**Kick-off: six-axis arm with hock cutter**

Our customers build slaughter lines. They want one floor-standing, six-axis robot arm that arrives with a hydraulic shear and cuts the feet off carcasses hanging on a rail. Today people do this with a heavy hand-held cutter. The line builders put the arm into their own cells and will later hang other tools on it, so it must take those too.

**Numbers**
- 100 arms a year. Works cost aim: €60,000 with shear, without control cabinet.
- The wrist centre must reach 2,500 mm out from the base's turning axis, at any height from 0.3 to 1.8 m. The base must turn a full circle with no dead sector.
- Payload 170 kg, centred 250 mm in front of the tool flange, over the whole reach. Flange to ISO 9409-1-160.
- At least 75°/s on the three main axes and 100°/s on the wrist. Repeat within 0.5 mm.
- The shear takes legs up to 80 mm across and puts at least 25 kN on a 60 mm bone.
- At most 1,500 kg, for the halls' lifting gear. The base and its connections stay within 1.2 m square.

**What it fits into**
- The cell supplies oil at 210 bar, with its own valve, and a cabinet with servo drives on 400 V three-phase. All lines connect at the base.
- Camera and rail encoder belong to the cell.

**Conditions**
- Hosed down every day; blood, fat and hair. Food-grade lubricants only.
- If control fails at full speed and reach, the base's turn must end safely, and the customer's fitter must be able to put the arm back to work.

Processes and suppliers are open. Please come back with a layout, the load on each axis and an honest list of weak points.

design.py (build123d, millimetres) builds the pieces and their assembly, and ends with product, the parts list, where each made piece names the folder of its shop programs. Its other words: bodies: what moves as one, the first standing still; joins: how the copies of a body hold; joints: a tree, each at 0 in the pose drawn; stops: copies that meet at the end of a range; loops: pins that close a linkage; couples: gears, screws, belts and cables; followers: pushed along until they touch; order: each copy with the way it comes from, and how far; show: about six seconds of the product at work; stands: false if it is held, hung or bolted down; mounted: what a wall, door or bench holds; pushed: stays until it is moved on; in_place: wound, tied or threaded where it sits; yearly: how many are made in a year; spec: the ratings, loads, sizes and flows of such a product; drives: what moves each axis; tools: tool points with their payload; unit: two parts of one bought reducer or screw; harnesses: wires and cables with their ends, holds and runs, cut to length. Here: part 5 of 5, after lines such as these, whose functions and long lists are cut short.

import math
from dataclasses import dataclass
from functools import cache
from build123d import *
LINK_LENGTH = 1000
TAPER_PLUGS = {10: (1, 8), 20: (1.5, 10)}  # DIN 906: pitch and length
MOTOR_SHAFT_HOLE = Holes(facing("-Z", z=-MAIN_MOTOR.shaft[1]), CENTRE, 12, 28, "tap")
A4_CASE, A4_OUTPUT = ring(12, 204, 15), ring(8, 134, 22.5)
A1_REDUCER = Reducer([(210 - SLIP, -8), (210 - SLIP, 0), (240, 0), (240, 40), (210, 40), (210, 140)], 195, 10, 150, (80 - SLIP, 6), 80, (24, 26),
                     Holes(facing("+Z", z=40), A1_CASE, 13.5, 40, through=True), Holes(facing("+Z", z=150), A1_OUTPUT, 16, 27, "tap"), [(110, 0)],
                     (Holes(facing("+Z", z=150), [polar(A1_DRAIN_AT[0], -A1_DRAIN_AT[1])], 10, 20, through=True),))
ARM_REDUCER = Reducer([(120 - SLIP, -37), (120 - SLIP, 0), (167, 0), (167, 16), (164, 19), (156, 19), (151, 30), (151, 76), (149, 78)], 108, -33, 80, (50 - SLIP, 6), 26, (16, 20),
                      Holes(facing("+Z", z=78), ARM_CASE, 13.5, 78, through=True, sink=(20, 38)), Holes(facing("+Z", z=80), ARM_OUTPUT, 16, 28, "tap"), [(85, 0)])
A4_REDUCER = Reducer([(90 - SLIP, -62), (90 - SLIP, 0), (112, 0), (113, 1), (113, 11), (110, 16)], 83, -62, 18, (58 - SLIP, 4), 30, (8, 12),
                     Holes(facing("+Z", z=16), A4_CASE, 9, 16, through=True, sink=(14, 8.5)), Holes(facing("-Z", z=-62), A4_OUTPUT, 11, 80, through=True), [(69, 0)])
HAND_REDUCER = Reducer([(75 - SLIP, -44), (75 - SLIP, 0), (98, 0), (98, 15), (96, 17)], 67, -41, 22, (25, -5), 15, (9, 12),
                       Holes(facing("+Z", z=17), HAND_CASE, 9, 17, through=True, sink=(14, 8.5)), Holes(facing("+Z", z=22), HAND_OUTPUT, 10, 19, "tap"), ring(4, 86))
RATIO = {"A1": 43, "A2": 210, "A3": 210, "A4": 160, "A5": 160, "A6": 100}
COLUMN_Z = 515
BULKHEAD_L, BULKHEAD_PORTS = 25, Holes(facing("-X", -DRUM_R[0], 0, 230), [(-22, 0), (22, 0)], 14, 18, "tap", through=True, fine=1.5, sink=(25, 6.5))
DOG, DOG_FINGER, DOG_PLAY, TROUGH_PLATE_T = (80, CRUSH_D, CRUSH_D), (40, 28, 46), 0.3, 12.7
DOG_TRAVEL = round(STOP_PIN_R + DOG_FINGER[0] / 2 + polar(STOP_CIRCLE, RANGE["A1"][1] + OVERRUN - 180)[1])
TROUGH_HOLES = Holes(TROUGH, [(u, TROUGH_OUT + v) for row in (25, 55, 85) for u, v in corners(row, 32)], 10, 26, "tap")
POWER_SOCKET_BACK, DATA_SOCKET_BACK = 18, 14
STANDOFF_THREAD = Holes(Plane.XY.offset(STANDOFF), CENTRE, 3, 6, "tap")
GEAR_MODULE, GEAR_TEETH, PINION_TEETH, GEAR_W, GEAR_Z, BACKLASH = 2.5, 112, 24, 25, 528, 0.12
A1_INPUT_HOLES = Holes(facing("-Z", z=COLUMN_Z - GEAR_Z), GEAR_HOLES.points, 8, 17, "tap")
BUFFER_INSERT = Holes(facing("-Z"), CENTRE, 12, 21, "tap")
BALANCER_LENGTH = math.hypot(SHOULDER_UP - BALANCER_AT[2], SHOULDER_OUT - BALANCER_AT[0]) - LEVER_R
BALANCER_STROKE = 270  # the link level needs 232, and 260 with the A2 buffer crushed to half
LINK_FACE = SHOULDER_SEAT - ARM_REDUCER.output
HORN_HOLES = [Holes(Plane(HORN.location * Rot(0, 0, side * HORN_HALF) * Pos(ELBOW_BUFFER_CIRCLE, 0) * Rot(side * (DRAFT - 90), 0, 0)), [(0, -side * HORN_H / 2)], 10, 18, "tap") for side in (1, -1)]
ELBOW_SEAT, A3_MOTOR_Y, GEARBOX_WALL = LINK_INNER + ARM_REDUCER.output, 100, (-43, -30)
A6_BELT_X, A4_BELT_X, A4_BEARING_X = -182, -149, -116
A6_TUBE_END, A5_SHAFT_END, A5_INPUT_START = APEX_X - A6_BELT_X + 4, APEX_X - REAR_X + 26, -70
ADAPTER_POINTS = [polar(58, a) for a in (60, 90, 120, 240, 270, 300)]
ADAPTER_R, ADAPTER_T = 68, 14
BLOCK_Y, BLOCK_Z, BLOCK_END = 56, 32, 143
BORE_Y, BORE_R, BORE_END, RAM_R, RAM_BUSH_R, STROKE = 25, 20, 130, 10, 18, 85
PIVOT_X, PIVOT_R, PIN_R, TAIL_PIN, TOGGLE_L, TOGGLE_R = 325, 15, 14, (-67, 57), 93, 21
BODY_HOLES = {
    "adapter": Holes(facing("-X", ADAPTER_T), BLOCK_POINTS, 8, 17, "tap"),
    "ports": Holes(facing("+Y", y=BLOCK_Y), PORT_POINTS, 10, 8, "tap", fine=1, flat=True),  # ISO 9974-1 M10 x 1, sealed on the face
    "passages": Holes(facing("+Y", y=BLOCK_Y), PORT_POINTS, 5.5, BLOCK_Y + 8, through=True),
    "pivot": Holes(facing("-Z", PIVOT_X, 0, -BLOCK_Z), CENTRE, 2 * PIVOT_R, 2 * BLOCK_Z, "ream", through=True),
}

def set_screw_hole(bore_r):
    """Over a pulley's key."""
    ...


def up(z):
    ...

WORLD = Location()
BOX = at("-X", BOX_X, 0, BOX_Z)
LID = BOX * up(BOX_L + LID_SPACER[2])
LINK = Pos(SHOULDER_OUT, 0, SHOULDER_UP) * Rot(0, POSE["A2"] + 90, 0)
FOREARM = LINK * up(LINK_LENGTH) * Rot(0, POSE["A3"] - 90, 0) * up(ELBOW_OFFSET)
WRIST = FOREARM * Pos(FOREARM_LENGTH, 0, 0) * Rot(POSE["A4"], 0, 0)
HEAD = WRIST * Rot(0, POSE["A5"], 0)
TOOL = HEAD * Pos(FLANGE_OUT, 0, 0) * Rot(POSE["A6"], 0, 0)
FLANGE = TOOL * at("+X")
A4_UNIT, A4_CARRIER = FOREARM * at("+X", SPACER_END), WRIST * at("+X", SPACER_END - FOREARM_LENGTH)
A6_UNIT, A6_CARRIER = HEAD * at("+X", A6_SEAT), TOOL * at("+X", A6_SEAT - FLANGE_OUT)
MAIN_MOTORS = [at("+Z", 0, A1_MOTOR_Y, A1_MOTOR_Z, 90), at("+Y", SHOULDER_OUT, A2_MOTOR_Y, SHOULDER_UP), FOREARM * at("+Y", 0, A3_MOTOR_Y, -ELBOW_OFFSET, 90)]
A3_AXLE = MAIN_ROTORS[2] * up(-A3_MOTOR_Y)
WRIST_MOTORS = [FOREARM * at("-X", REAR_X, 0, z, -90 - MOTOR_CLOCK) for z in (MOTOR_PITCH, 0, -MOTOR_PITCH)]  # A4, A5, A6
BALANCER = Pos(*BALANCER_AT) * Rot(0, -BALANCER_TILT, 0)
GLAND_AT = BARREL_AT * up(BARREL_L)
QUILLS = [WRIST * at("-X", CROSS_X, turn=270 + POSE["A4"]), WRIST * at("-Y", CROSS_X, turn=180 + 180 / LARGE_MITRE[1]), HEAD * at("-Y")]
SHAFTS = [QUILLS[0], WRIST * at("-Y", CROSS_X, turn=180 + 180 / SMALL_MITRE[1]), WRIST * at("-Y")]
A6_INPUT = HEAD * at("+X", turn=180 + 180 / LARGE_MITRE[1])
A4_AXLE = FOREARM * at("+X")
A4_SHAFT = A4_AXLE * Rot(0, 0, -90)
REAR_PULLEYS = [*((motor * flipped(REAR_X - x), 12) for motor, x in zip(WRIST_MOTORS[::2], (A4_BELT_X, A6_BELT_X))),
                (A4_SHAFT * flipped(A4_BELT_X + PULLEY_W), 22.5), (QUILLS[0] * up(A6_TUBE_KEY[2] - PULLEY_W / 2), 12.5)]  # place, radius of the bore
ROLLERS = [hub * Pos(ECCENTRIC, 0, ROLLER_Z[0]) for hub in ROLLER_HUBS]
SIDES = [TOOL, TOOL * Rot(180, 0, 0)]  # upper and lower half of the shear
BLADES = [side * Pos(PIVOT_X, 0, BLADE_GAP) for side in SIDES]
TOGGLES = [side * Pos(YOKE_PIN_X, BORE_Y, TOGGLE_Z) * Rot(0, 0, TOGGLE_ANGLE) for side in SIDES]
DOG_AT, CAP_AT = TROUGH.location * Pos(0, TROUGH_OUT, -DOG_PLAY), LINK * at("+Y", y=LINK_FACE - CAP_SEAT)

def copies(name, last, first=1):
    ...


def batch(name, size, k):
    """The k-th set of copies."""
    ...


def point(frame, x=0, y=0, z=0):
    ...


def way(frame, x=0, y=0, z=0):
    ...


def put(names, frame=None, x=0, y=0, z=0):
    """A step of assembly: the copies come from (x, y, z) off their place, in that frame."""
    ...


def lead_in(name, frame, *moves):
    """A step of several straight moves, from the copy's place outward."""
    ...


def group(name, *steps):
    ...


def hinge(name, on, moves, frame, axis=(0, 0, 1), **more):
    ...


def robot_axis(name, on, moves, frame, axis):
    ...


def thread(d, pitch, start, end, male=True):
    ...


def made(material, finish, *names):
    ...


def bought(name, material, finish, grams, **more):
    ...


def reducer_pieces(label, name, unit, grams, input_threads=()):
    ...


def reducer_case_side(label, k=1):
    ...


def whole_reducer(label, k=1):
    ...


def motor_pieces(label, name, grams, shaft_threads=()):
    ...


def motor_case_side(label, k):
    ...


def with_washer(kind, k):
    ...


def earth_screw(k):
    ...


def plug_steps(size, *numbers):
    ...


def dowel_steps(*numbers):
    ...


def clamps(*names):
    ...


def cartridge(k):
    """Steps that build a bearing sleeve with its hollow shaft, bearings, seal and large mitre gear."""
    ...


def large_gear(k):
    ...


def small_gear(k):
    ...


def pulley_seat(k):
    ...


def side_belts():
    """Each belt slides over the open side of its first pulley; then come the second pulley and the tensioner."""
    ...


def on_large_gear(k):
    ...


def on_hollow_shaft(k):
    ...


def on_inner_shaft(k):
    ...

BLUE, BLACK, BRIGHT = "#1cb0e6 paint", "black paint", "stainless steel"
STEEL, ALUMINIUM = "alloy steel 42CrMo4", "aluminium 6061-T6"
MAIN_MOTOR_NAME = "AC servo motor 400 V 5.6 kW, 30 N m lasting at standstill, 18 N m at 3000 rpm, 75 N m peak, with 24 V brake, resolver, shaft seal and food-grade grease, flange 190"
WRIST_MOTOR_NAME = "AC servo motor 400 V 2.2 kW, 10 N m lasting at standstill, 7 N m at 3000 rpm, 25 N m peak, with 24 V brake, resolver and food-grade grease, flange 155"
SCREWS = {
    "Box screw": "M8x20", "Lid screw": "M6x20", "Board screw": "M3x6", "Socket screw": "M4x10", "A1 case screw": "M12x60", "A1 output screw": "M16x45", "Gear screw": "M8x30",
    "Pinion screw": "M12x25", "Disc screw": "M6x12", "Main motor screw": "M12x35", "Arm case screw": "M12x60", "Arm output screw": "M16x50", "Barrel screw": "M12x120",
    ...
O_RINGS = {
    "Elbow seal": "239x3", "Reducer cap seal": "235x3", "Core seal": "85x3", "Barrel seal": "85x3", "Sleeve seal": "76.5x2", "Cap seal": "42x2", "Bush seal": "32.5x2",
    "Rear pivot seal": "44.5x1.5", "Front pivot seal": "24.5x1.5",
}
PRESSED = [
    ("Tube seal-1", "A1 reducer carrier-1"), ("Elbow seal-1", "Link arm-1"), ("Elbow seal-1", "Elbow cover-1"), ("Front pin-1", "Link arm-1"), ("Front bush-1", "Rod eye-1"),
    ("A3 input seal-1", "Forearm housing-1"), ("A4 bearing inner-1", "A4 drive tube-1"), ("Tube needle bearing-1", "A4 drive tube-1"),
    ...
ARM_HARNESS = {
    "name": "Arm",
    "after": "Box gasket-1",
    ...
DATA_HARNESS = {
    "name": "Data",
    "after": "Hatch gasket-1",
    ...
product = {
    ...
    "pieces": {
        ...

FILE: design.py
        **made(ALUMINIUM, BLUE, "Elbow cover", "Core plug", "Forearm spacer", "Wrist cover"),
        **made(ALUMINIUM, "aluminium", "Cable tube", "Reducer cap"),
        **made("aluminium 5052-H32", BLUE, "Box lid", "Box hatch", "Cable guard"),
        **made("foam", "black rubber", "Box gasket", "Hatch gasket"),
        **made("rubber NBR", "black rubber", "Wrist gasket"),
        **made("FR4", "green plastic", "Resolver board"),
        **made("steel DC01", BLUE, "Disc cover"),
        **made("case-hardening steel 16MnCr5", "steel", "Centre gear", "A1 pinion"),
        **made("structural steel S355", BLACK, "Balancer barrel"),
        **made(STEEL, "chrome", "Balancer rod", "Front pin"),
        **made(STEEL, "zinc steel", "Stop pin", "Stop dog"),
        **made(STEEL, "blackened steel", "Rear pin"),
        **made(STEEL, BLUE, "Rod eye", "Tool flange", "Centring plug"),
        **made(STEEL, "steel", "A3 input shaft", "Quill"),
        **made("hardened shaft steel", "steel", "A4 drive tube", "A6 drive tube", "A5 drive shaft"),
        **made("bearing steel 100Cr6", "steel", "Cross shaft", "A5 input shaft"),
        **made("stainless steel 420", BRIGHT, "Bearing sleeve"),
        **made("steel C45", "steel", "Bearing spacer"),
        **made("phosphor bronze", "bronze", "Rear bush", "Front bush", "Balancer piston", "Piston bush", "Slipper ring", "Thrust ring"),
        **made("acetal (POM)", "white plastic", "Steady bush"),
        **made("stainless steel 304", BRIGHT, "Cheek plate", "Cheek post", "Hose bracket", "Trough plate"),
        **made("stainless steel 420", BRIGHT, "Shear adapter", "Shear body", "Shear piston", "Yoke", "Toggle link", "Toggle pin", "Toggle sleeve", "Blade", "Pivot bolt"),
        **made("aluminium 6063-T6", "aluminium", "A1 buffer"),
        **reducer_pieces("A1", "hollow cycloidal reducer RV-400C size, 43:1, 3900 N m", A1_REDUCER, (34000, 56000, 7000, 4500, 150), A1_INPUT_HOLES.threads()),
        **reducer_pieces("Arm", "cycloidal reducer RV-500N size, 210:1, 4900 N m", ARM_REDUCER, (25000, 27500, 1400, 1500, 80)),
        **reducer_pieces("A4", "hollow cycloidal reducer size 180, 160:1, 900 N m", A4_REDUCER, (3400, 9800, 700, 370, 40)),
        **reducer_pieces("A5", "cycloidal reducer size 150, 160:1, 980 N m", HAND_REDUCER, (3500, 5800, 250, 330, 30)),
        **reducer_pieces("A6", "cycloidal reducer size 150, 100:1, 980 N m", HAND_REDUCER, (3500, 5800, 680, 330, 30)),
        **motor_pieces("Main", MAIN_MOTOR_NAME, (16000, 7000, 2400, 900, 90), MOTOR_SHAFT_HOLE.threads()),
        **motor_pieces("Wrist", WRIST_MOTOR_NAME, (7600, 3400, 1400, 700, 90)),
        "Wrist motor socket rotor": bought(WRIST_MOTOR_NAME, STEEL, "steel", 3200),
        **{name: {"bought": f"ISO4762 {size}"} for name, size in SCREWS.items()},
        **{name: {"bought": f"ISO4762 {size} A4-80", "finish": BRIGHT} for name, size in {"Adapter screw": "M8x20", "Short clamp screw": "M6x35"}.items()},
        **{name: {"bought": f"ISO4017 {size}", "finish": BRIGHT}
           for name, size in {"Heel screw": "M6x8", "Cheek screw": "M6x10", "Bracket screw": "M6x18", "Post screw": "M10x16", "Tongue screw": "M8x12", "Keeper screw": "M6x10"}.items()},
        "Cheek washer": {"bought": "ISO7089 M10", "finish": BRIGHT},
        "Pivot washer": bought("thick washer DIN 7349 17x40x6", "stainless steel 304", BRIGHT, 48),
        "Pivot nut": {"bought": "ISO7040 M16", "finish": BRIGHT},
        "Toggle nut": {"bought": "ISO4035 M16", "finish": BRIGHT},
        "Pivot bush": bought("wrapped bush ISO 3547 30x34x20, stainless back with a lead-free bronze lining and grease pockets, 140 MPa", "phosphor bronze", "bronze", 31),
        "Rear pin nut": {"bought": "ISO7040 M20"},
        "Lid spacer": {"bought": "ISO7089 M6"},
        "Pulley set screw": {"bought": "ISO4026 M6x10"},
        "Keeper washer": bought("washer DIN 9021 6.4x18x1.6", "stainless steel 304", BRIGHT, 3),
        "Adapter dowel": {"bought": "ISO2338 10x20"},
        **{f"{name} dowel": {"bought": "ISO2338 8x24"} for name in ("Output", "Buffer")},
        "Elbow screw": {"bought": "ISO4762 M6x16", "finish": BLUE},
        **{f"{name} washer": {"bought": "ISO7089 M12"} for name in ("Extension", "Spacer")},
        "Pinion washer": bought("washer DIN 9021 13x37x3", "steel C45", "zinc steel", 22),
        **{f"Quill bearing {part}": {"bought": "BEARING 6005"} for part in ("inner", "outer")},
        **{f"A4 bearing {part}": bought("ball bearing 6909-2RS 45x68x12, food-grade grease", "bearing steel 100Cr6", "chrome", 65) for part in ("inner", "outer")},
        **{f"Head bearing {part}": bought("ball bearing 6816-2RS 80x100x10, food-grade grease", "bearing steel 100Cr6", "chrome", 75) for part in ("inner", "outer")},
        "Needle bearing": bought("sealed needle bearing HK1214-2RS 12x16x14, food-grade grease", "bearing steel 100Cr6", "chrome", 8),
        "Tube needle bearing": bought("sealed needle bearing HK2516-2RS 25x32x16, food-grade grease", "bearing steel 100Cr6", "chrome", 27),
        "Large mitre gear": bought("hardened mitre gear, module 2.5, 30 teeth, ground bore 25 H6", "case-hardening steel 16MnCr5", "steel", 280),
        "Small mitre gear": bought("hardened mitre gear, module 2, 20 teeth, ground bore 12 H6", "case-hardening steel 16MnCr5", "steel", 70),
        **{name: bought(f"toothed pulley HTD 30-8M-20, bore {d}", "steel C45", "blackened steel", g, threads=set_screw_hole(d / 2).threads() * tapped)
           for name, d, g, tapped in (("Motor pulley", 24, 720, True), ("A4 pulley", 45, 490, True), ("A6 tube pulley", 25, 710, True), ("A5 pulley", 12, 790, False), ("A6 pulley", 25, 710, False))},
        **{f"Tensioner {part}": bought("eccentric belt tensioner, ball bearing roller 50x22, food-grade grease", "bearing steel 100Cr6", "zinc steel", g) for part, g in (("hub", 110), ("roller", 200))},
        "Tensioner spacer": bought("spacer sleeve 8.4x18x30", "steel C45", "zinc steel", 47),
        "Motor belt": bought("toothed belt HTD 584-8M-20", "rubber CR", "black rubber", 66),
        "Wrist belt": bought("toothed belt HTD 688-8M-20", "rubber CR", "black rubber", 77),
        **{f"Key {size}": bought(f"parallel key DIN 6885 {size}", "steel C45", "steel", g) for size, g in (("10x8x40", 24), ("8x5x20", 6), ("8x5x12", 4), ("4x4x20", 2), ("4x4x14", 2))},
        **{f"{name} circlip": bought(f"circlip DIN 471 {size}", "spring steel", "blackened steel", g, flexible=True)
           for name, size, g in (("Gear", "25x1.2", 2), ("Bearing", "25x1.2", 2), ("Pulley", "25x1.2", 2), ("Inner", "12x1", 0.5), ("Outer", "12x1", 0.5))},
        "Tube circlip": bought("snap ring WR 45, 45x1.5", "spring steel", "blackened steel", 4, flexible=True),
        "Circlip 47": bought("circlip DIN 472 47x1.75", "spring steel", "blackened steel", 6, flexible=True),
        "Gear shim": bought("shim washer DIN 988 25x32x0.5", "brass C260", "brass", 1),
        **{f"{name} thrust washer": bought("thrust washer 12x24x1", "phosphor bronze", "bronze", 3) for name in ("Inner", "Outer")},
        "Quill seal": bought("shaft seal 25x37x7 FKM", "rubber FKM", "black rubber", 8),
        "A3 input seal": bought("shaft seal 35x47x7 FKM", "rubber FKM", "black rubber", 11),
        "Tube seal": bought("shaft seal 95x110x12 FKM", "rubber FKM", "black rubber", 50),
        "A4 input seal": bought("shaft seal 45x62x8 FKM", "rubber FKM", "black rubber", 20),
        "A6 tube seal": bought("shaft seal 25x33x4 FKM", "rubber FKM", "black rubber", 3),
        "Head seal": bought("shaft seal with dust lip 80x100x7 FKM", "rubber FKM", "black rubber", 35),
        **{name: bought(kind, "rubber NBR", "black rubber", g) for name, kind, g in (
            ("Gas seal", "gas-tight piston seal 63x52x4.2, PTFE slide ring with X-ring and NBR energiser, 400 bar", 6),
            ("Rod seal", "gas-tight rod seal 45x55.7x4.2, PTFE slide ring with X-ring and NBR energiser, 400 bar", 5), ("Rod wiper", "double-lip wiper 45x53x4 NBR", 3),
            ("Piston seal", "piston seal 40x32.5x3.2, PTFE slide ring with NBR energiser, 400 bar", 2),
            ("Ram seal", "rod seal 20x27.3x3.2, stepped PTFE slide ring with NBR energiser, 400 bar", 1.2), ("Ram wiper", "double-lip wiper 20x24.8x3.7 NBR", 0.7))},
        **{f"{name} guide ring": bought(f"split guide ring {size}, bronze-filled PTFE", "PTFE", "brown plastic", g, flexible=True) for name, size, g in (("Rod", "45x48.1x9.7", 5), ("Piston", "40x36.9x4", 2))},
        "Back-up ring": bought("scarf-cut back-up ring 85.2x90x1.3", "PTFE", "white plastic", 2, flexible=True),
        "Coupler washer": bought("bonded sealing washer 10.7x16x1.5", "stainless steel 316", BRIGHT, 1),
        **{name: {"bought": f"ORING {size}"} for name, size in O_RINGS.items()},
        "A2 buffer": bought("polyurethane block buffer 55x70x50, 92 Shore A, with M12 insert", "TPU", "#1cb0e6 plastic", 250, threads=BUFFER_INSERT.threads()),
        "A3 buffer": bought("polyurethane buffer 40x25, 95 Shore A, with M10 stud", "TPU", "#1cb0e6 plastic", 60, threads=[thread(10, 1.5, 0, -15)]),
        **{f"{name} taper plug": bought(f"taper plug DIN 906 M{d}x{pitch}", "steel C45", BLUE, g, threads=[thread(d, pitch, 0, -length)])
           for name, g, (d, (pitch, length)) in zip(("Small", "Large"), (4, 20), TAPER_PLUGS.items())},
        "Grease nipple": bought("grease nipple DIN 71412 A M5", "stainless steel 303", BRIGHT, 3, threads=[thread(5, 0.8, 0, -5.5)]),
        "Flush grease nipple": bought("grease nipple DIN 3405 A M10x1", "stainless steel 303", BRIGHT, 6, threads=[thread(10, 1, 0, -6.5)]),
        "Balancer vent": bought("cylinder breather M10x1, bore 6, with stainless wire mesh", "stainless steel 316", BRIGHT, 10, threads=[thread(10, 1, 0, -7)]),
        "Pressure gauge": bought("miniature pressure gauge 23 mm, 400 bar, M10x1", "stainless steel 316", BRIGHT, 25, threads=[thread(10, 1, 0, -8)]),
        "Cable entry": bought("split EMC cable entry frame IP66 with gasket, and grommets that clamp the screens of 13 cables", "PA6-GF30", "nickel", 110),
        "Oil plug": bought("magnetic oil plug M16x1.5 with bonded seal", "steel C45", BLUE, 35, threads=[thread(16, 1.5, 0, -12)]),
        "Breather": bought("hooded breather M16x1.5 IP67", "PA6", BLUE, 60, threads=[thread(16, 1.5, 0, -7)]),
        "Gas valve": bought("nitrogen filling valve M10x1 400 bar", "stainless steel 316", BLACK, 18, threads=[thread(10, 1, 0, -10)]),
        "Burst disc": bought("burst disc plug M10x1, 330 bar", "stainless steel 316", BLACK, 14, threads=[thread(10, 1, 0, -8)]),
        "Hose coupler": bought("hydraulic coupler nipple DN5 M10x1 350 bar", "stainless steel 316", BRIGHT, 22, threads=[thread(10, 1, 0, -8)]),
        "Earth washer": bought("serrated lock washer DIN 6798 6.4", "spring steel", "zinc steel", 0.4),
        "Large cable clamp": bought("pipe clamp DIN 3015 group 5, bore 38", "PP", BLUE, 35),
        "Small cable clamp": bought("pipe clamp DIN 3015 group 4, bore 30", "PP", BLUE, 30),
        "Hose clamp": bought("pipe clamp DIN 3015 group 2, bore 18", "PP", BLUE, 18),
        "Bulkhead coupler": bought("hydraulic bulkhead coupler nipple DN5, M14x1.5 with 24 degree cone, 350 bar", "stainless steel 316", BRIGHT, 48, threads=[thread(14, 1.5, 0, -BULKHEAD_L)]),
        "Standoff": bought("hexagon spacer M3x10 male-female", "brass C360", "brass", 2, threads=[thread(3, 0.5, 0, -4), *STANDOFF_THREAD.threads()]),
        "Power socket": bought("heavy-duty connector Han 24 B, bulkhead housing with 46 contacts 500 V 16 A", "aluminium A380", "grey paint", 380),
        "Data socket": bought("M23 panel socket, 12 poles, M20x1.5", "brass C360", "nickel", 60, threads=[thread(20, 1.5, 0, -DATA_SOCKET_BACK)]),
    },
    "bodies": {
        "base": ["Base-1", "A1 reducer carrier-1"],
        "column": ["Column-1", "Disc cover-1", "Cable tube-1", "Oil plug-1", "Rear pin-1", "Rear pin nut-1", "Arm reducer carrier-1", *reducer_case_side("A1"),
                   *motor_case_side("Main", 1), *motor_case_side("Main", 2), *copies("Main motor screw", 8), *copies("A1 case screw", 16), *copies("Disc screw", 8),
                   *copies("A2 buffer", 2), *batch("Arm output screw", 12, 1), "Large cable clamp-2", *batch("Clamp screw", 2, 2), *copies("Tube screw", 4), *with_washer("Earth", 2),
                   "Stop pin-1", "Output dowel-2", *copies("Buffer screw", 2), *copies("Small taper plug", 2)],
        "stop dog": ["Stop dog-1"],
        "link arm": ["Link arm-1", "Cable guard-1", *copies("Guard screw", 4), "Elbow cover-1", "Front pin-1", "Arm reducer carrier-2", *copies("Core plug", 2), *reducer_case_side("Arm", 1),
                     *batch("Arm case screw", 16, 1), *batch("Arm output screw", 12, 2), *batch("Small cable clamp", 2, 1), *batch("Clamp screw", 4, 2),
                     "Elbow seal-1", *copies("Core seal", 2), *with_washer("Keeper", 1), *with_washer("Earth", 3),
                     "Elbow screw-1", "Reducer cap-1", "Reducer cap seal-1", "Output dowel-3", "Flush grease nipple-2", *copies("A3 buffer", 2)],
        "forearm": ["Forearm housing-1", "Arm extension-1", "Forearm spacer-1", "A3 input seal-1", "A4 bearing outer-1", *reducer_case_side("Arm", 2), *reducer_case_side("A4"),
                    *motor_case_side("Main", 3), *(name for k in (1, 2, 3) for name in motor_case_side("Wrist", k)), *copies("Motor belt", 2), *batch("Arm case screw", 16, 2),
                    *batch("Main motor screw", 4, 3), *copies("Wrist motor screw", 12), *copies("Extension screw", 8), *copies("Spacer screw", 8), *copies("A4 case screw", 12),
                    *batch("Small cable clamp", 2, 2), *batch("Clamp screw", 4, 3), *with_washer("Keeper", 2), *with_washer("Keeper", 3), *with_washer("Earth", 4),
                    "A4 input seal-1", "Large taper plug-2", *copies("Small taper plug", 7, 3), *copies("Extension washer", 8), *copies("Spacer washer", 8), "Hose clamp-1", *batch("Clamp screw", 2, 7)],
        "fork": ["Wrist fork-1", "Wrist cover-1", "Centring plug-1", "Oil plug-2", "A4 reducer carrier-1", "A5 reducer carrier-1", "Head bearing inner-1", *copies("Bearing sleeve", 3),
                 *copies("Quill bearing outer", 6), *copies("Circlip 47", 3), *copies("Quill seal", 3), *copies("Wrist belt", 2), *copies("Sleeve screw", 12),
                 *copies("Cover screw", 6), *copies("A4 output screw", 8), *batch("Hand output screw", 8, 1), "Wrist gasket-1", *copies("Sleeve seal", 3),
                 *copies("Tensioner hub", 2), "Tensioner spacer-1", "Inner tensioner screw-1", "Outer tensioner screw-1", *copies("Output dowel", 8, 4), "Hose clamp-2", *batch("Clamp screw", 2, 8)],
        **{f"{axis} roller": [f"Tensioner roller-{k}"] for k, axis in enumerate(("A6", "A5"), 1)},
        "head": ["Wrist head-1", "Head bearing outer-1", "Head seal-1", "Oil plug-3", *reducer_case_side("A5"), *reducer_case_side("A6"), *copies("Hand case screw", 24)],
        "flange": ["Tool flange-1", "A6 reducer carrier-1", "Shear adapter-1", "Adapter dowel-1", "Shear body-1", "Pivot bolt-1", "Pivot washer-1", "Pivot nut-1",
                   *batch("Hand output screw", 8, 2), *copies("Tongue screw", 4), "Output dowel-9", "Grease nipple-5",
                   "Hose bracket-1", "Hose clamp-3", *copies("Short clamp screw", 2), *copies("Cheek screw", 3), *copies("Bracket screw", 3),
                   *(name for kind in ("Adapter screw", "Block screw", "Cheek washer", "Post screw") for name in copies(kind, 6)),
                   *(name for kind in ("Hose coupler", "Coupler washer", "Piston bush", "Bush seal", "Ram seal", "Ram wiper", "Cap seal", "Cheek plate", "Cheek post") for name in copies(kind, 2))],
        "pistons": ["Yoke-1", *(name for kind in ("Shear piston", "Piston seal", "Piston guide ring", "Slipper ring") for name in copies(kind, 2))],
        **{f"toggle {k}": [f"Toggle link-{k}", *batch("Grease nipple", 2, k)] for k in (1, 2)},
        **{f"jaw {k}": [f"{name}-{k}" for name in ("Blade", "Heel screw", "Pivot bush", "Thrust ring", "Toggle pin", "Toggle sleeve", "Toggle nut")] for k in (1, 2)},
        "balancer barrel": ["Balancer eye-1", "Balancer barrel-1", "Balancer gland-1", "Gas valve-1", "Pressure gauge-1", "Balancer vent-1", "Flush grease nipple-1", "Barrel seal-1", "Rod wiper-1",
                            "Burst disc-1", "Back-up ring-1", "Small taper plug-8",
                            *(name for kind in ("Rod seal", "Rod guide ring", "Rear bush", "Rear pivot seal") for name in copies(kind, 2)), *copies("Barrel screw", 4)],
        "balancer rod": ["Balancer rod-1", "Balancer piston-1", "Rod eye-1", "Front bush-1", *copies("Gas seal", 2), *copies("Front pivot seal", 2)],
        "centre gear": ["Centre gear-1", "A1 reducer input-1", *copies("Gear screw", 6)],
        "A1 rotor": ["Main motor rotor-1", "A1 pinion-1", "Pinion washer-1", "Pinion screw-1"],
        "A2 rotor": ["Main motor rotor-2", "Arm reducer input-1"],
        "A3 rotor": ["Main motor rotor-3", "A3 input shaft-1", "Key 10x8x40-1", "Arm reducer input-2"],
        "A4 tube": ["A4 drive tube-1", "A4 reducer input-1", "A4 pulley-1", "Pulley set screw-3", "A4 bearing inner-1", "A6 tube seal-1", *copies("Key 8x5x20", 5, 4),
                    *copies("Tube needle bearing", 2), *copies("Tube circlip", 2)],
        "A4 rotor": ["Wrist motor rotor-1", "Motor pulley-1", "Pulley set screw-1"],
        "A5 input": ["A5 input shaft-1", "A5 reducer input-1", "Key 4x4x20-4", *on_inner_shaft(3)],
        "A5 cross shaft": ["Cross shaft-1", *on_inner_shaft(2)],
        "A5 rotor": ["A5 drive shaft-1", "Wrist motor socket rotor-1", "Outer thrust washer-3", "Outer circlip-3", *copies("Steady bush", 2), *on_inner_shaft(1)],
        "A6 input": ["A6 reducer input-1", *on_large_gear(4)],
        "A6 quill": on_hollow_shaft(3),
        "A6 cross quill": on_hollow_shaft(2),
        "A6 tube": on_hollow_shaft(1),
        "A6 rotor": ["Wrist motor rotor-2", "Motor pulley-2", "Pulley set screw-2"],
    },
    "joins": [[*pair, "press"] for pair in PRESSED] + [[bush, "A5 drive shaft-1", "snap"] for bush in copies("Steady bush", 2)],
    "joints": [
        robot_axis("A1", "base", "column", up(COLUMN_Z - 70), (0, 0, 1)),
        robot_axis("A2", "column", "link arm", LINK * Pos(0, LINK_FACE + 20, 0), (0, 1, 0)),
        robot_axis("A3", "link arm", "forearm", LINK * Pos(0, ELBOW_SEAT - 20, LINK_LENGTH), (0, 1, 0)),
        robot_axis("A4", "forearm", "fork", A4_UNIT, (0, 0, 1)),
        robot_axis("A5", "fork", "head", WRIST, (0, 1, 0)),
        robot_axis("A6", "head", "flange", A6_UNIT, (0, 0, 1)),
        {"name": "shear", "type": "slide", "on": "flange", "moves": "pistons", "at": point(TOOL, BORE_END), "axis": way(TOOL, 1), "range": [0, STROKE]},
        *(hinge(f"toggle {k}", "pistons", f"toggle {k}", TOGGLES[k - 1]) for k in (1, 2)),
        *(hinge(f"jaw {k}", "flange", f"jaw {k}", BLADES[k - 1]) for k in (1, 2)),
        {"name": "stop dog", "type": "slide", "on": "base", "moves": "stop dog", "at": point(DOG_AT, z=-DOG[2] / 2), "axis": way(DOG_AT, 1), "range": [-DOG_TRAVEL, DOG_TRAVEL]},
        hinge("balancer swing", "column", "balancer barrel", BALANCER, (0, 1, 0)),
        {"name": "balancer stroke", "type": "slide", "on": "balancer barrel", "moves": "balancer rod", "at": point(GLAND_AT), "axis": way(BALANCER, 1), "range": [-1, BALANCER_STROKE]},
        hinge("centre gear", "column", "centre gear", up(GEAR_Z)),
        hinge("A1 rotor", "column", "A1 rotor", MAIN_MOTORS[0]),
        hinge("A2 rotor", "column", "A2 rotor", MAIN_MOTORS[1]),
        hinge("A3 rotor", "forearm", "A3 rotor", MAIN_MOTORS[2]),
        hinge("A4 tube", "forearm", "A4 tube", A4_AXLE * up(A4_BEARING_X)),
        hinge("A4 rotor", "forearm", "A4 rotor", WRIST_MOTORS[0]),
        hinge("A5 input", "fork", "A5 input", SHAFTS[2]),
        hinge("A5 cross shaft", "fork", "A5 cross shaft", SHAFTS[1]),
        # The A5 shaft and the A6 tube run in the forearm at their rear ends, and in the fork at their front ends
        hinge("A5 rotor", "fork", "A5 rotor", SHAFTS[0]),
        hinge("A6 input", "head", "A6 input", A6_INPUT),
        hinge("A6 quill", "head", "A6 quill", QUILLS[2]),
        hinge("A6 cross quill", "fork", "A6 cross quill", QUILLS[1]),
        hinge("A6 tube", "fork", "A6 tube", QUILLS[0]),
        hinge("A6 rotor", "forearm", "A6 rotor", WRIST_MOTORS[2]),
        *(hinge(f"{axis} roller", "fork", f"{axis} roller", place) for axis, place in zip(("A6", "A5"), ROLLERS)),
    ],
    "stops": [{"joint": "stop dog", "at": side * DOG_TRAVEL, "between": ["Stop dog-1", f"A1 buffer-{k}"]} for k, side in enumerate((-1, 1), 1)],
    "followers": [{"joint": "stop dog", "between": ["Stop dog-1", "Stop pin-1"], "pushed": True}],
    "loops": [
        {"between": ["balancer rod", "link arm"], "at": point(BALANCER, BALANCER_LENGTH), "axis": [0, 1, 0]},
        *({"between": [f"toggle {k}", f"jaw {k}"], "at": point(TOGGLES[k - 1], TOGGLE_L), "axis": way(TOOL, z=1)} for k in (1, 2)),
    ],
    "couples": [
        *({"follows": shaft, "drive": axis, "ratio": RATIO[axis], "between": [f"{label} reducer input-{k}", f"{label} reducer {output}-{k}"], "unit": True}
          for axis, shaft, label, output, k in (("A1", "centre gear", "A1", "carrier", 1), ("A2", "A2 rotor", "Arm", "case", 1), ("A3", "A3 rotor", "Arm", "carrier", 2),
                                                ("A4", "A4 tube", "A4", "carrier", 1), ("A5", "A5 input", "A5", "case", 1), ("A6", "A6 input", "A6", "carrier", 1))),
        {"follows": "A1 rotor", "drive": "centre gear", "ratio": -GEAR_TEETH / PINION_TEETH, "between": ["A1 pinion-1", "Centre gear-1"]},
        {"follows": "A4 rotor", "drive": "A4 tube", "between": ["Motor pulley-1", "A4 pulley-1"], "belt": "Motor belt-1"},
        {"follows": "A5 cross shaft", "drive": "A5 input", "between": ["A5 pulley-1", "A5 pulley-2"], "belt": "Wrist belt-2"},
        {"follows": "A5 rotor", "drive": "A5 cross shaft", "ratio": -1, "between": ["Small mitre gear-1", "Small mitre gear-2"]},
        {"follows": "A6 quill", "drive": "A6 input", "ratio": -1, "between": ["Large mitre gear-3", "Large mitre gear-4"]},
        {"follows": "A6 cross quill", "drive": "A6 quill", "between": ["A6 pulley-1", "A6 pulley-2"], "belt": "Wrist belt-1"},
        {"follows": "A6 tube", "drive": "A6 cross quill", "ratio": -1, "between": ["Large mitre gear-1", "Large mitre gear-2"]},
        {"follows": "A6 rotor", "drive": "A6 tube", "between": ["Motor pulley-2", "A6 tube pulley-1"], "belt": "Motor belt-2"},
        {"follows": "A6 roller", "drive": "A6 quill", "between": ["Tensioner roller-1", "A6 pulley-2"], "belt": "Wrist belt-1", "crossed": True},
        {"follows": "A5 roller", "drive": "A5 input", "between": ["Tensioner roller-2", "A5 pulley-2"], "belt": "Wrist belt-2", "crossed": True},
    ],
    # Rated: the motor's lasting torque at standstill x ratio x 0.8, and no more than reducer and cable bear; at full speed the main motors give 60% of theirs, the wrist motors 70%.
    "drives": [
        {"joint": "A1", "by": ["Main motor stator-1", "Main motor rotor-1"], "rated": 2890, "peak": 7800, "speed": 90, "brake": True},
        {"joint": "A2", "by": ["Main motor stator-2", "Main motor rotor-2"], "rated": 4900, "peak": 10500, "speed": 85, "brake": True},
        {"joint": "A3", "by": ["Main motor stator-3", "Main motor rotor-3"], "rated": 4900, "peak": 10500, "speed": 85, "brake": True},
        {"joint": "A4", "by": ["Wrist motor stator-1", "Wrist motor rotor-1"], "rated": 900, "peak": 2200, "speed": 110, "brake": True},
        {"joint": "A5", "by": ["Wrist motor stator-2", "Wrist motor socket rotor-1"], "rated": 980, "peak": 2000, "speed": 110, "brake": True, "with": "A4"},
        # A6's motor turns with A4 as well as with A5
        {"joint": "A6", "by": ["Wrist motor stator-3", "Wrist motor rotor-2"], "rated": 800, "peak": 1500, "speed": 180, "brake": True, "with": "A5"},
        # Both pistons together; they open the jaws with 40 kN
        {"joint": "shear", "by": ["Shear body-1", "Shear piston-1"], "rated": 52700, "peak": 52700, "speed": 56},
    ],
    "tools": [{"on": "Tool flange-1", "at": point(TOOL, 250), "payload_kg": 170}],
    "order": [
        put("Base-1"), *plug_steps("Large", 1),
        *(put(names, WORLD, z=110) for names in (copies("Buffer dowel", 2), copies("A1 buffer", 2), "Stop dog-1", "Trough plate-1", copies("Trough screw", len(TROUGH_HOLES.points)))),
        group("A1 gearing", put(whole_reducer("A1")), *dowel_steps(1), put("Centre gear-1", WORLD, z=40), put(copies("Gear screw", 6), WORLD, z=50), put("Tube seal-1", WORLD, z=-30)),
        group("column", put("Column-1"), put("Stop pin-1", WORLD, z=-50), put("@A1 gearing", WORLD, z=-80), put(copies("A1 case screw", 16), WORLD, z=-140), put("Disc cover-1", WORLD, z=-180),
              put(copies("Disc screw", 8), WORLD, z=-60), put(copies("A2 buffer", 2), WORLD, y=-140), put(copies("Buffer screw", 2), WORLD, y=60), put("Oil plug-1", WORLD, z=40),
              *plug_steps("Small", 1, 2)),
        put("@column", WORLD, z=200), put(copies("A1 output screw", 12), WORLD, z=-80), put("Cable tube-1", WORLD, z=480), put(copies("Tube screw", 4), WORLD, z=30), *earth_screw(2),
        group("A1 motor", put([*motor_case_side("Main", 1), "Main motor rotor-1"]), *(put(name, WORLD, z=-40) for name in ("A1 pinion-1", "Pinion washer-1", "Pinion screw-1"))),
        put("@A1 motor", WORLD, z=300), put(batch("Main motor screw", 4, 1), WORLD, z=360),
        group("gland", put("Balancer gland-1"), *(put(name, BALANCER, -40) for name in ("Back-up ring-1", "Barrel seal-1", "Rod seal-1", "Rod guide ring-1")),
              *(put(name, BALANCER, 40) for name in ("Rod seal-2", "Rod guide ring-2", "Rod wiper-1"))),
        group("gas piston", put("Balancer rod-1"), put("Balancer piston-1", BALANCER, -50), put("Gas seal-2", BALANCER, -40), put("Gas seal-1", BALANCER, -30)),
        group("rod eye", put("Rod eye-1"), put("Front bush-1", WORLD, y=50), put("Front pivot seal-1", WORLD, y=-10), put("Front pivot seal-2", WORLD, y=10)),
        group("counterbalance", put("Balancer eye-1"), *(put(f"{name}-{k}", WORLD, y=y) for k, y in ((1, -70), (2, 70)) for name in ("Rear bush", "Rear pivot seal")),
              put(["Balancer vent-1", "Flush grease nipple-1"], BALANCER, z=-40), put("Balancer barrel-1", BALANCER, 50), put(copies("Barrel screw", 4), BALANCER, -190),
              put("@gas piston", BALANCER, 430), put("@gland", BALANCER, 150), *plug_steps("Small", 8), put("@rod eye", BALANCER, 50),
              *(put(name, WORLD, y=30) for name in ("Pressure gauge-1", "Burst disc-1", "Gas valve-1"))),
        group("reducer cap", put("Reducer cap-1"), put("Reducer cap seal-1", LINK, y=-15)),
        *(group(f"core plug {k}", put(f"Core plug-{k}"), put(f"Core seal-{k}", LINK, y=-15)) for k in (1, 2)),
        *(group(f"A{k + 1} gearing", put(whole_reducer("Arm", k)), *dowel_steps(k + 1)) for k in (1, 2)),
        group("link arm", put("Link arm-1"), *(put(f"@core plug {k}", LINK, y=70) for k in (1, 2)), *clamps("lower", "upper"), *earth_screw(3),
              put("Cable guard-1", LINK, y=30), put(copies("Guard screw", 4), LINK, y=25), *(put(f"A3 buffer-{k}", LINK * holes.face.location, z=30) for k, holes in enumerate(HORN_HOLES, 1)),
              put("@reducer cap", LINK, y=130), put("@A2 gearing", LINK, y=120), put(batch("Arm case screw", 16, 1), LINK, y=110),
              put("@counterbalance", BALANCER, -120), put("Front pin-1", LINK, y=160), *(put(name, LINK, y=50) for name in (*with_washer("Keeper", 1), "Flush grease nipple-2"))),
        put("@link arm", WORLD, y=-400), put(batch("Arm output screw", 12, 1), WORLD, y=220), put("Rear pin-1", WORLD, y=-260), put("Rear pin nut-1", WORLD, y=40),
        put([*motor_case_side("Main", 2), "Main motor rotor-2"], WORLD, y=220), put(batch("Main motor screw", 4, 2), WORLD, y=360),
        group("forearm", put("Forearm housing-1"), put("A3 input seal-1", FOREARM, y=-80), put("A3 input shaft-1", FOREARM, y=220), put("Key 10x8x40-1", A3_AXLE, y=30),
              put("@A3 gearing", FOREARM, y=-100), put(batch("Arm case screw", 16, 2), FOREARM, y=-110), put(["A4 bearing inner-1", "A4 bearing outer-1"], FOREARM, -120),
              *(put(name, FOREARM, -120) for k in (2, 3) for name in with_washer("Keeper", k)), *clamps("near", "far"), *earth_screw(4),
              *plug_steps("Large", 2), *plug_steps("Small", 3)),
        group("elbow cover", put("Elbow cover-1"), put("Elbow seal-1", LINK, y=15)),
        put("@forearm", LINK, y=100), put(batch("Arm output screw", 12, 2), LINK, y=-260), put("@elbow cover", LINK, y=-160), put("Elbow screw-1", LINK, y=-160),
        put([*motor_case_side("Main", 3), "Main motor rotor-3"], FOREARM, y=100), put(batch("Main motor screw", 4, 3), FOREARM, y=360),
        put("Arm extension-1", FOREARM, 40), *(put(copies(f"Extension {kind}", 8), FOREARM, 520) for kind in ("washer", "screw")),
        put("Forearm spacer-1", FOREARM, 40), *(put(copies(f"Spacer {kind}", 8), FOREARM, 170) for kind in ("washer", "screw")), *plug_steps("Small", 6, 7),
        group("A4 tube", put("A4 drive tube-1"), put("Tube circlip-2", FOREARM, -60), put("Tube needle bearing-1", FOREARM, -30), put("Tube needle bearing-2", FOREARM, 350),
              put("A6 tube seal-1", FOREARM, 20)),
        put("@A4 tube", FOREARM, 1200), put("Tube circlip-1", FOREARM, -100), put("A4 input seal-1", FOREARM, 110), lead_in("Key 8x5x20-5", A4_SHAFT, (0, 6, 0), (0, 0, 70)),
        put("Key 8x5x20-4", A4_SHAFT, y=20), put("A4 pulley-1", FOREARM, -100), put("Pulley set screw-3", REAR_PULLEYS[2][0], y=80),
        group("A5 shaft", put("A5 drive shaft-1"), put("Steady bush-1", SHAFTS[0], z=-500), put("Steady bush-2", SHAFTS[0], z=500)),
        group("rear cartridge", *cartridge(1), put("@A5 shaft", SHAFTS[0], z=A5_SHAFT_END), put("Needle bearing-2", SHAFTS[0], z=70), *small_gear(1),
              put("Outer thrust washer-3", SHAFTS[0], z=50), put("Outer circlip-3", SHAFTS[0], z=50)),
        group("cross cartridge", *cartridge(2), put("Needle bearing-4", SHAFTS[1], z=20), put("Cross shaft-1", SHAFTS[1], z=130), *small_gear(2), *pulley_seat(2)),
        group("tilt cartridge", *cartridge(3), put("Needle bearing-6", SHAFTS[2], z=20), put("A5 input shaft-1", SHAFTS[2], z=-150), put("Inner thrust washer-3", SHAFTS[2], z=-110),
              put("Inner circlip-3", SHAFTS[2], z=-110), put("Key 4x4x20-4", SHAFTS[2], y=20), *pulley_seat(3)),
        group("A6 gearing", put(whole_reducer("A6")), *dowel_steps(9), *large_gear(4)),

        group("head", put("Wrist head-1"), put(["Head bearing inner-1", "Head bearing outer-1"], HEAD, y=-40), put("Head seal-1", HEAD, y=-40),
              put(whole_reducer("A5"), HEAD, y=70), put(batch("Hand case screw", 12, 1), HEAD, y=50),
              put("@A6 gearing", HEAD, 140), put(batch("Hand case screw", 12, 2), HEAD, 50), put("Oil plug-3", HEAD, -30)),
        group("A4 gearing", put(whole_reducer("A4")), *dowel_steps(4)),
        group("wrist", put("Wrist fork-1"), put("@rear cartridge", WRIST, -140), put(batch("Sleeve screw", 4, 1), WRIST, -70), put("@A4 gearing", WRIST, -1300),
              put(copies("A4 output screw", 8), WRIST, -120), put("@cross cartridge", WRIST, y=-140), put(batch("Sleeve screw", 4, 2), WRIST, y=-80),
              put("@head", WRIST, 240), *dowel_steps(5, 6, 7, 8), put("Centring plug-1", WRIST, y=50), put(batch("Hand output screw", 8, 1), WRIST, y=60),
              put("@tilt cartridge", WRIST, y=-230), put(batch("Sleeve screw", 4, 3), WRIST, y=-80), *side_belts(),
              put("Wrist gasket-1", WRIST, y=-40), put("Wrist cover-1", WRIST, y=-40), put(copies("Cover screw", 6), WRIST, y=-50), put("Oil plug-2", WRIST, z=-30)),
        # The fork is turned by the A4 pulley until a straight driver passes over its flat side to each case screw
        put("@wrist", FOREARM, 1300), *(lead_in(f"A4 case screw-{k}", A4_UNIT, (0, 0, 36), (u, v, 0)) for k, (u, v) in enumerate(A4_CASE, 1)),
        put("Key 8x5x20-1", QUILLS[0], y=20), put("A6 tube pulley-1", FOREARM, -90), put("Pulley set screw-4", QUILLS[0], y=80), put("Key 4x4x20-1", SHAFTS[0], y=20), *plug_steps("Small", 4, 5),
        *(group(f"{axis} motor", put([*motor_case_side("Wrist", k), f"Wrist motor rotor-{n}"]), put(f"Motor pulley-{n}", FOREARM, 80), put(f"Pulley set screw-{n}", REAR_PULLEYS[n - 1][0], y=30))
          for axis, k, n in (("A4", 1, 1), ("A6", 3, 2))),
        # The motor belts are folded in through the motors' openings and hung on the tubes' pulleys
        {"put": copies("Motor belt", 2), "in_place": "threaded"}, put("@A4 motor", FOREARM, -100), put("@A6 motor", FOREARM, -100),
        put([*motor_case_side("Wrist", 2), "Wrist motor socket rotor-1"], FOREARM, -300), put(copies("Wrist motor screw", 12), FOREARM, -300),
        put("Tool flange-1", TOOL, 30), put(batch("Hand output screw", 8, 2), TOOL, 70),
        *(group(f"bush {k}", put(f"Piston bush-{k}"), put(f"Ram seal-{k}", TOOL, -15), put(f"Ram wiper-{k}", TOOL, 15), put(f"Bush seal-{k}", TOOL, 20)) for k in (1, 2)),
        *(group(f"piston {k}", put(f"Shear piston-{k}"), put(f"Piston guide ring-{k}", TOOL, -30), put(f"Piston seal-{k}", TOOL, -25)) for k in (1, 2)),
        *(group(f"toggle {k}", put(f"Toggle link-{k}"), put(batch("Grease nipple", 2, k), place, y=20), put(f"Toggle sleeve-{k}", place, z=20)) for k, place in enumerate(TOGGLES, 1)),
        group("yoke", put("Yoke-1"), *(put(name, side, z=35) for k, side in enumerate(SIDES, 1) for name in (f"@toggle {k}", f"Slipper ring-{k}"))),
        *(group(f"jaw {k}", put(f"Blade-{k}"), *(put(f"{name}-{k}", side, z=30) for name in ("Heel screw", "Pivot bush", "Thrust ring"))) for k, side in enumerate(SIDES, 1)),
        group("shear", put("Shear body-1"), put("@yoke", TOOL, y=140), *(put(f"@{kind} {k}", TOOL, -160) for kind in ("bush", "piston") for k in (1, 2)),
              put(copies("Cap seal", 2), TOOL, -10), put("Shear adapter-1", TOOL, -20), put(copies("Block screw", 6), TOOL, -40), put("Adapter dowel-1", TOOL, -20),
              *(put(f"@jaw {k}", TOOL, 260) for k in (1, 2)), put("Pivot bolt-1", TOOL, z=100), put("Pivot washer-1", TOOL, z=-30), put("Pivot nut-1", TOOL, z=-30),
              *(put(f"{name}-{k}", side, z=z) for k, side in enumerate(SIDES, 1) for name, z in (("Toggle pin", -70), ("Toggle nut", 20))),
              put("Grease nipple-5", TOOL, z=20), put(copies("Coupler washer", 2), TOOL, y=20), put(copies("Hose coupler", 2), TOOL, y=20),
              put("Cheek plate-2", TOOL, z=-20), put(copies("Cheek post", 2), TOOL, z=70), put("Cheek plate-1", TOOL, z=20), put("Hose bracket-1", TOOL, z=-20),
              *(put(names, side, z=30) for k, (side, row) in enumerate(zip(SIDES, ("Cheek screw", "Bracket screw")), 1)
                for names in (batch("Cheek washer", 3, k), copies(row, 3) + batch("Post screw", 3, k) + batch("Tongue screw", 2, k)))),
        put("@shear", TOOL, 40), *(lead_in(f"Adapter screw-{k}", FLANGE, (0, 0, 35), (2 * u, 2 * v, 0)) for k, (u, v) in enumerate(ADAPTER_POINTS, 1)),
        *clamps("base", "column", "forearm", "fork"), put("Hose clamp-3", TOOL, z=-30), put(copies("Short clamp screw", 2), TOOL, z=-50), put(copies("Bulkhead coupler", 2), WORLD, -35),
        put("Connector box-1", BOX, z=40), *(put(names, BOX, z=170) for names in (copies("Box screw", 4), "Cable entry-1", copies("Entry screw", 4))), *earth_screw(1), put("Breather-1", BOX, -40),
        put("Box gasket-1", BOX, z=20), put(copies("Lid spacer", 4), BOX, z=20),
        group("lid", put("Box lid-1"), put(["Power socket-1", "Data socket-1"], LID, z=40), put(copies("Socket screw", 4), LID, z=40), *earth_screw(5)),
        put("@lid", BOX, z=60), put(copies("Lid screw", 4), BOX, z=40), put("Hatch gasket-1", BOX, z=20), put(batch("Lid spacer", 4, 2), BOX, z=20),
        group("hatch", put("Box hatch-1"), put(copies("Standoff", 4), LID, z=-20), put("Resolver board-1", LID, z=-30), put(copies("Board screw", 4), LID, z=-30)),
        put("@hatch", BOX, z=60), put(copies("Hatch screw", 4), BOX, z=40),
    ],
    "show": [
        {"move": {"A1": -50, "A2": -12, "A3": -8, "A4": -60, "A5": -40, "A6": 70}, "seconds": 1.2},
        {"move": {"A1": 15, "A2": 32, "A3": 10, "A4": -18, "A5": -68, "A6": -6}, "seconds": 1.4},
        {"move": {"A1": 25, "shear": STROKE}, "seconds": 1.5},
        {"move": {"A1": 30, "shear": 0}, "seconds": 1.2},
        {"move": {"A1": 0, "A2": 0, "A3": 0, "A4": 0, "A5": 0, "A6": 0}, "seconds": 1.2},
    ],
    "harnesses": [ARM_HARNESS, DATA_HARNESS],
    "stands": False,
    "mounted": ["Base-1"],
    "spec": {
        "grams": 1165000 + 27000,  # arm and shear
        "volts": 400,
        "mates": [["Tool flange-1", "PCD 160"]],
        "loads": [{"in": "Shear body-1", "bar": 210}, {"in": "Balancer barrel-1", "bar": 290}],  # the gas after a fast stroke
        "flows": [{"of": "oil", "bar": 210, "in": point(TOOL, x, BLOCK_Y + 10), "out": point(TOOL, inside, -BORE_Y, 16), "bore": 4}
                  for (x, _), inside in zip(BODY_HOLES["ports"].points, (ADAPTER_T + 2.5, BORE_END - 10))],
    },
}
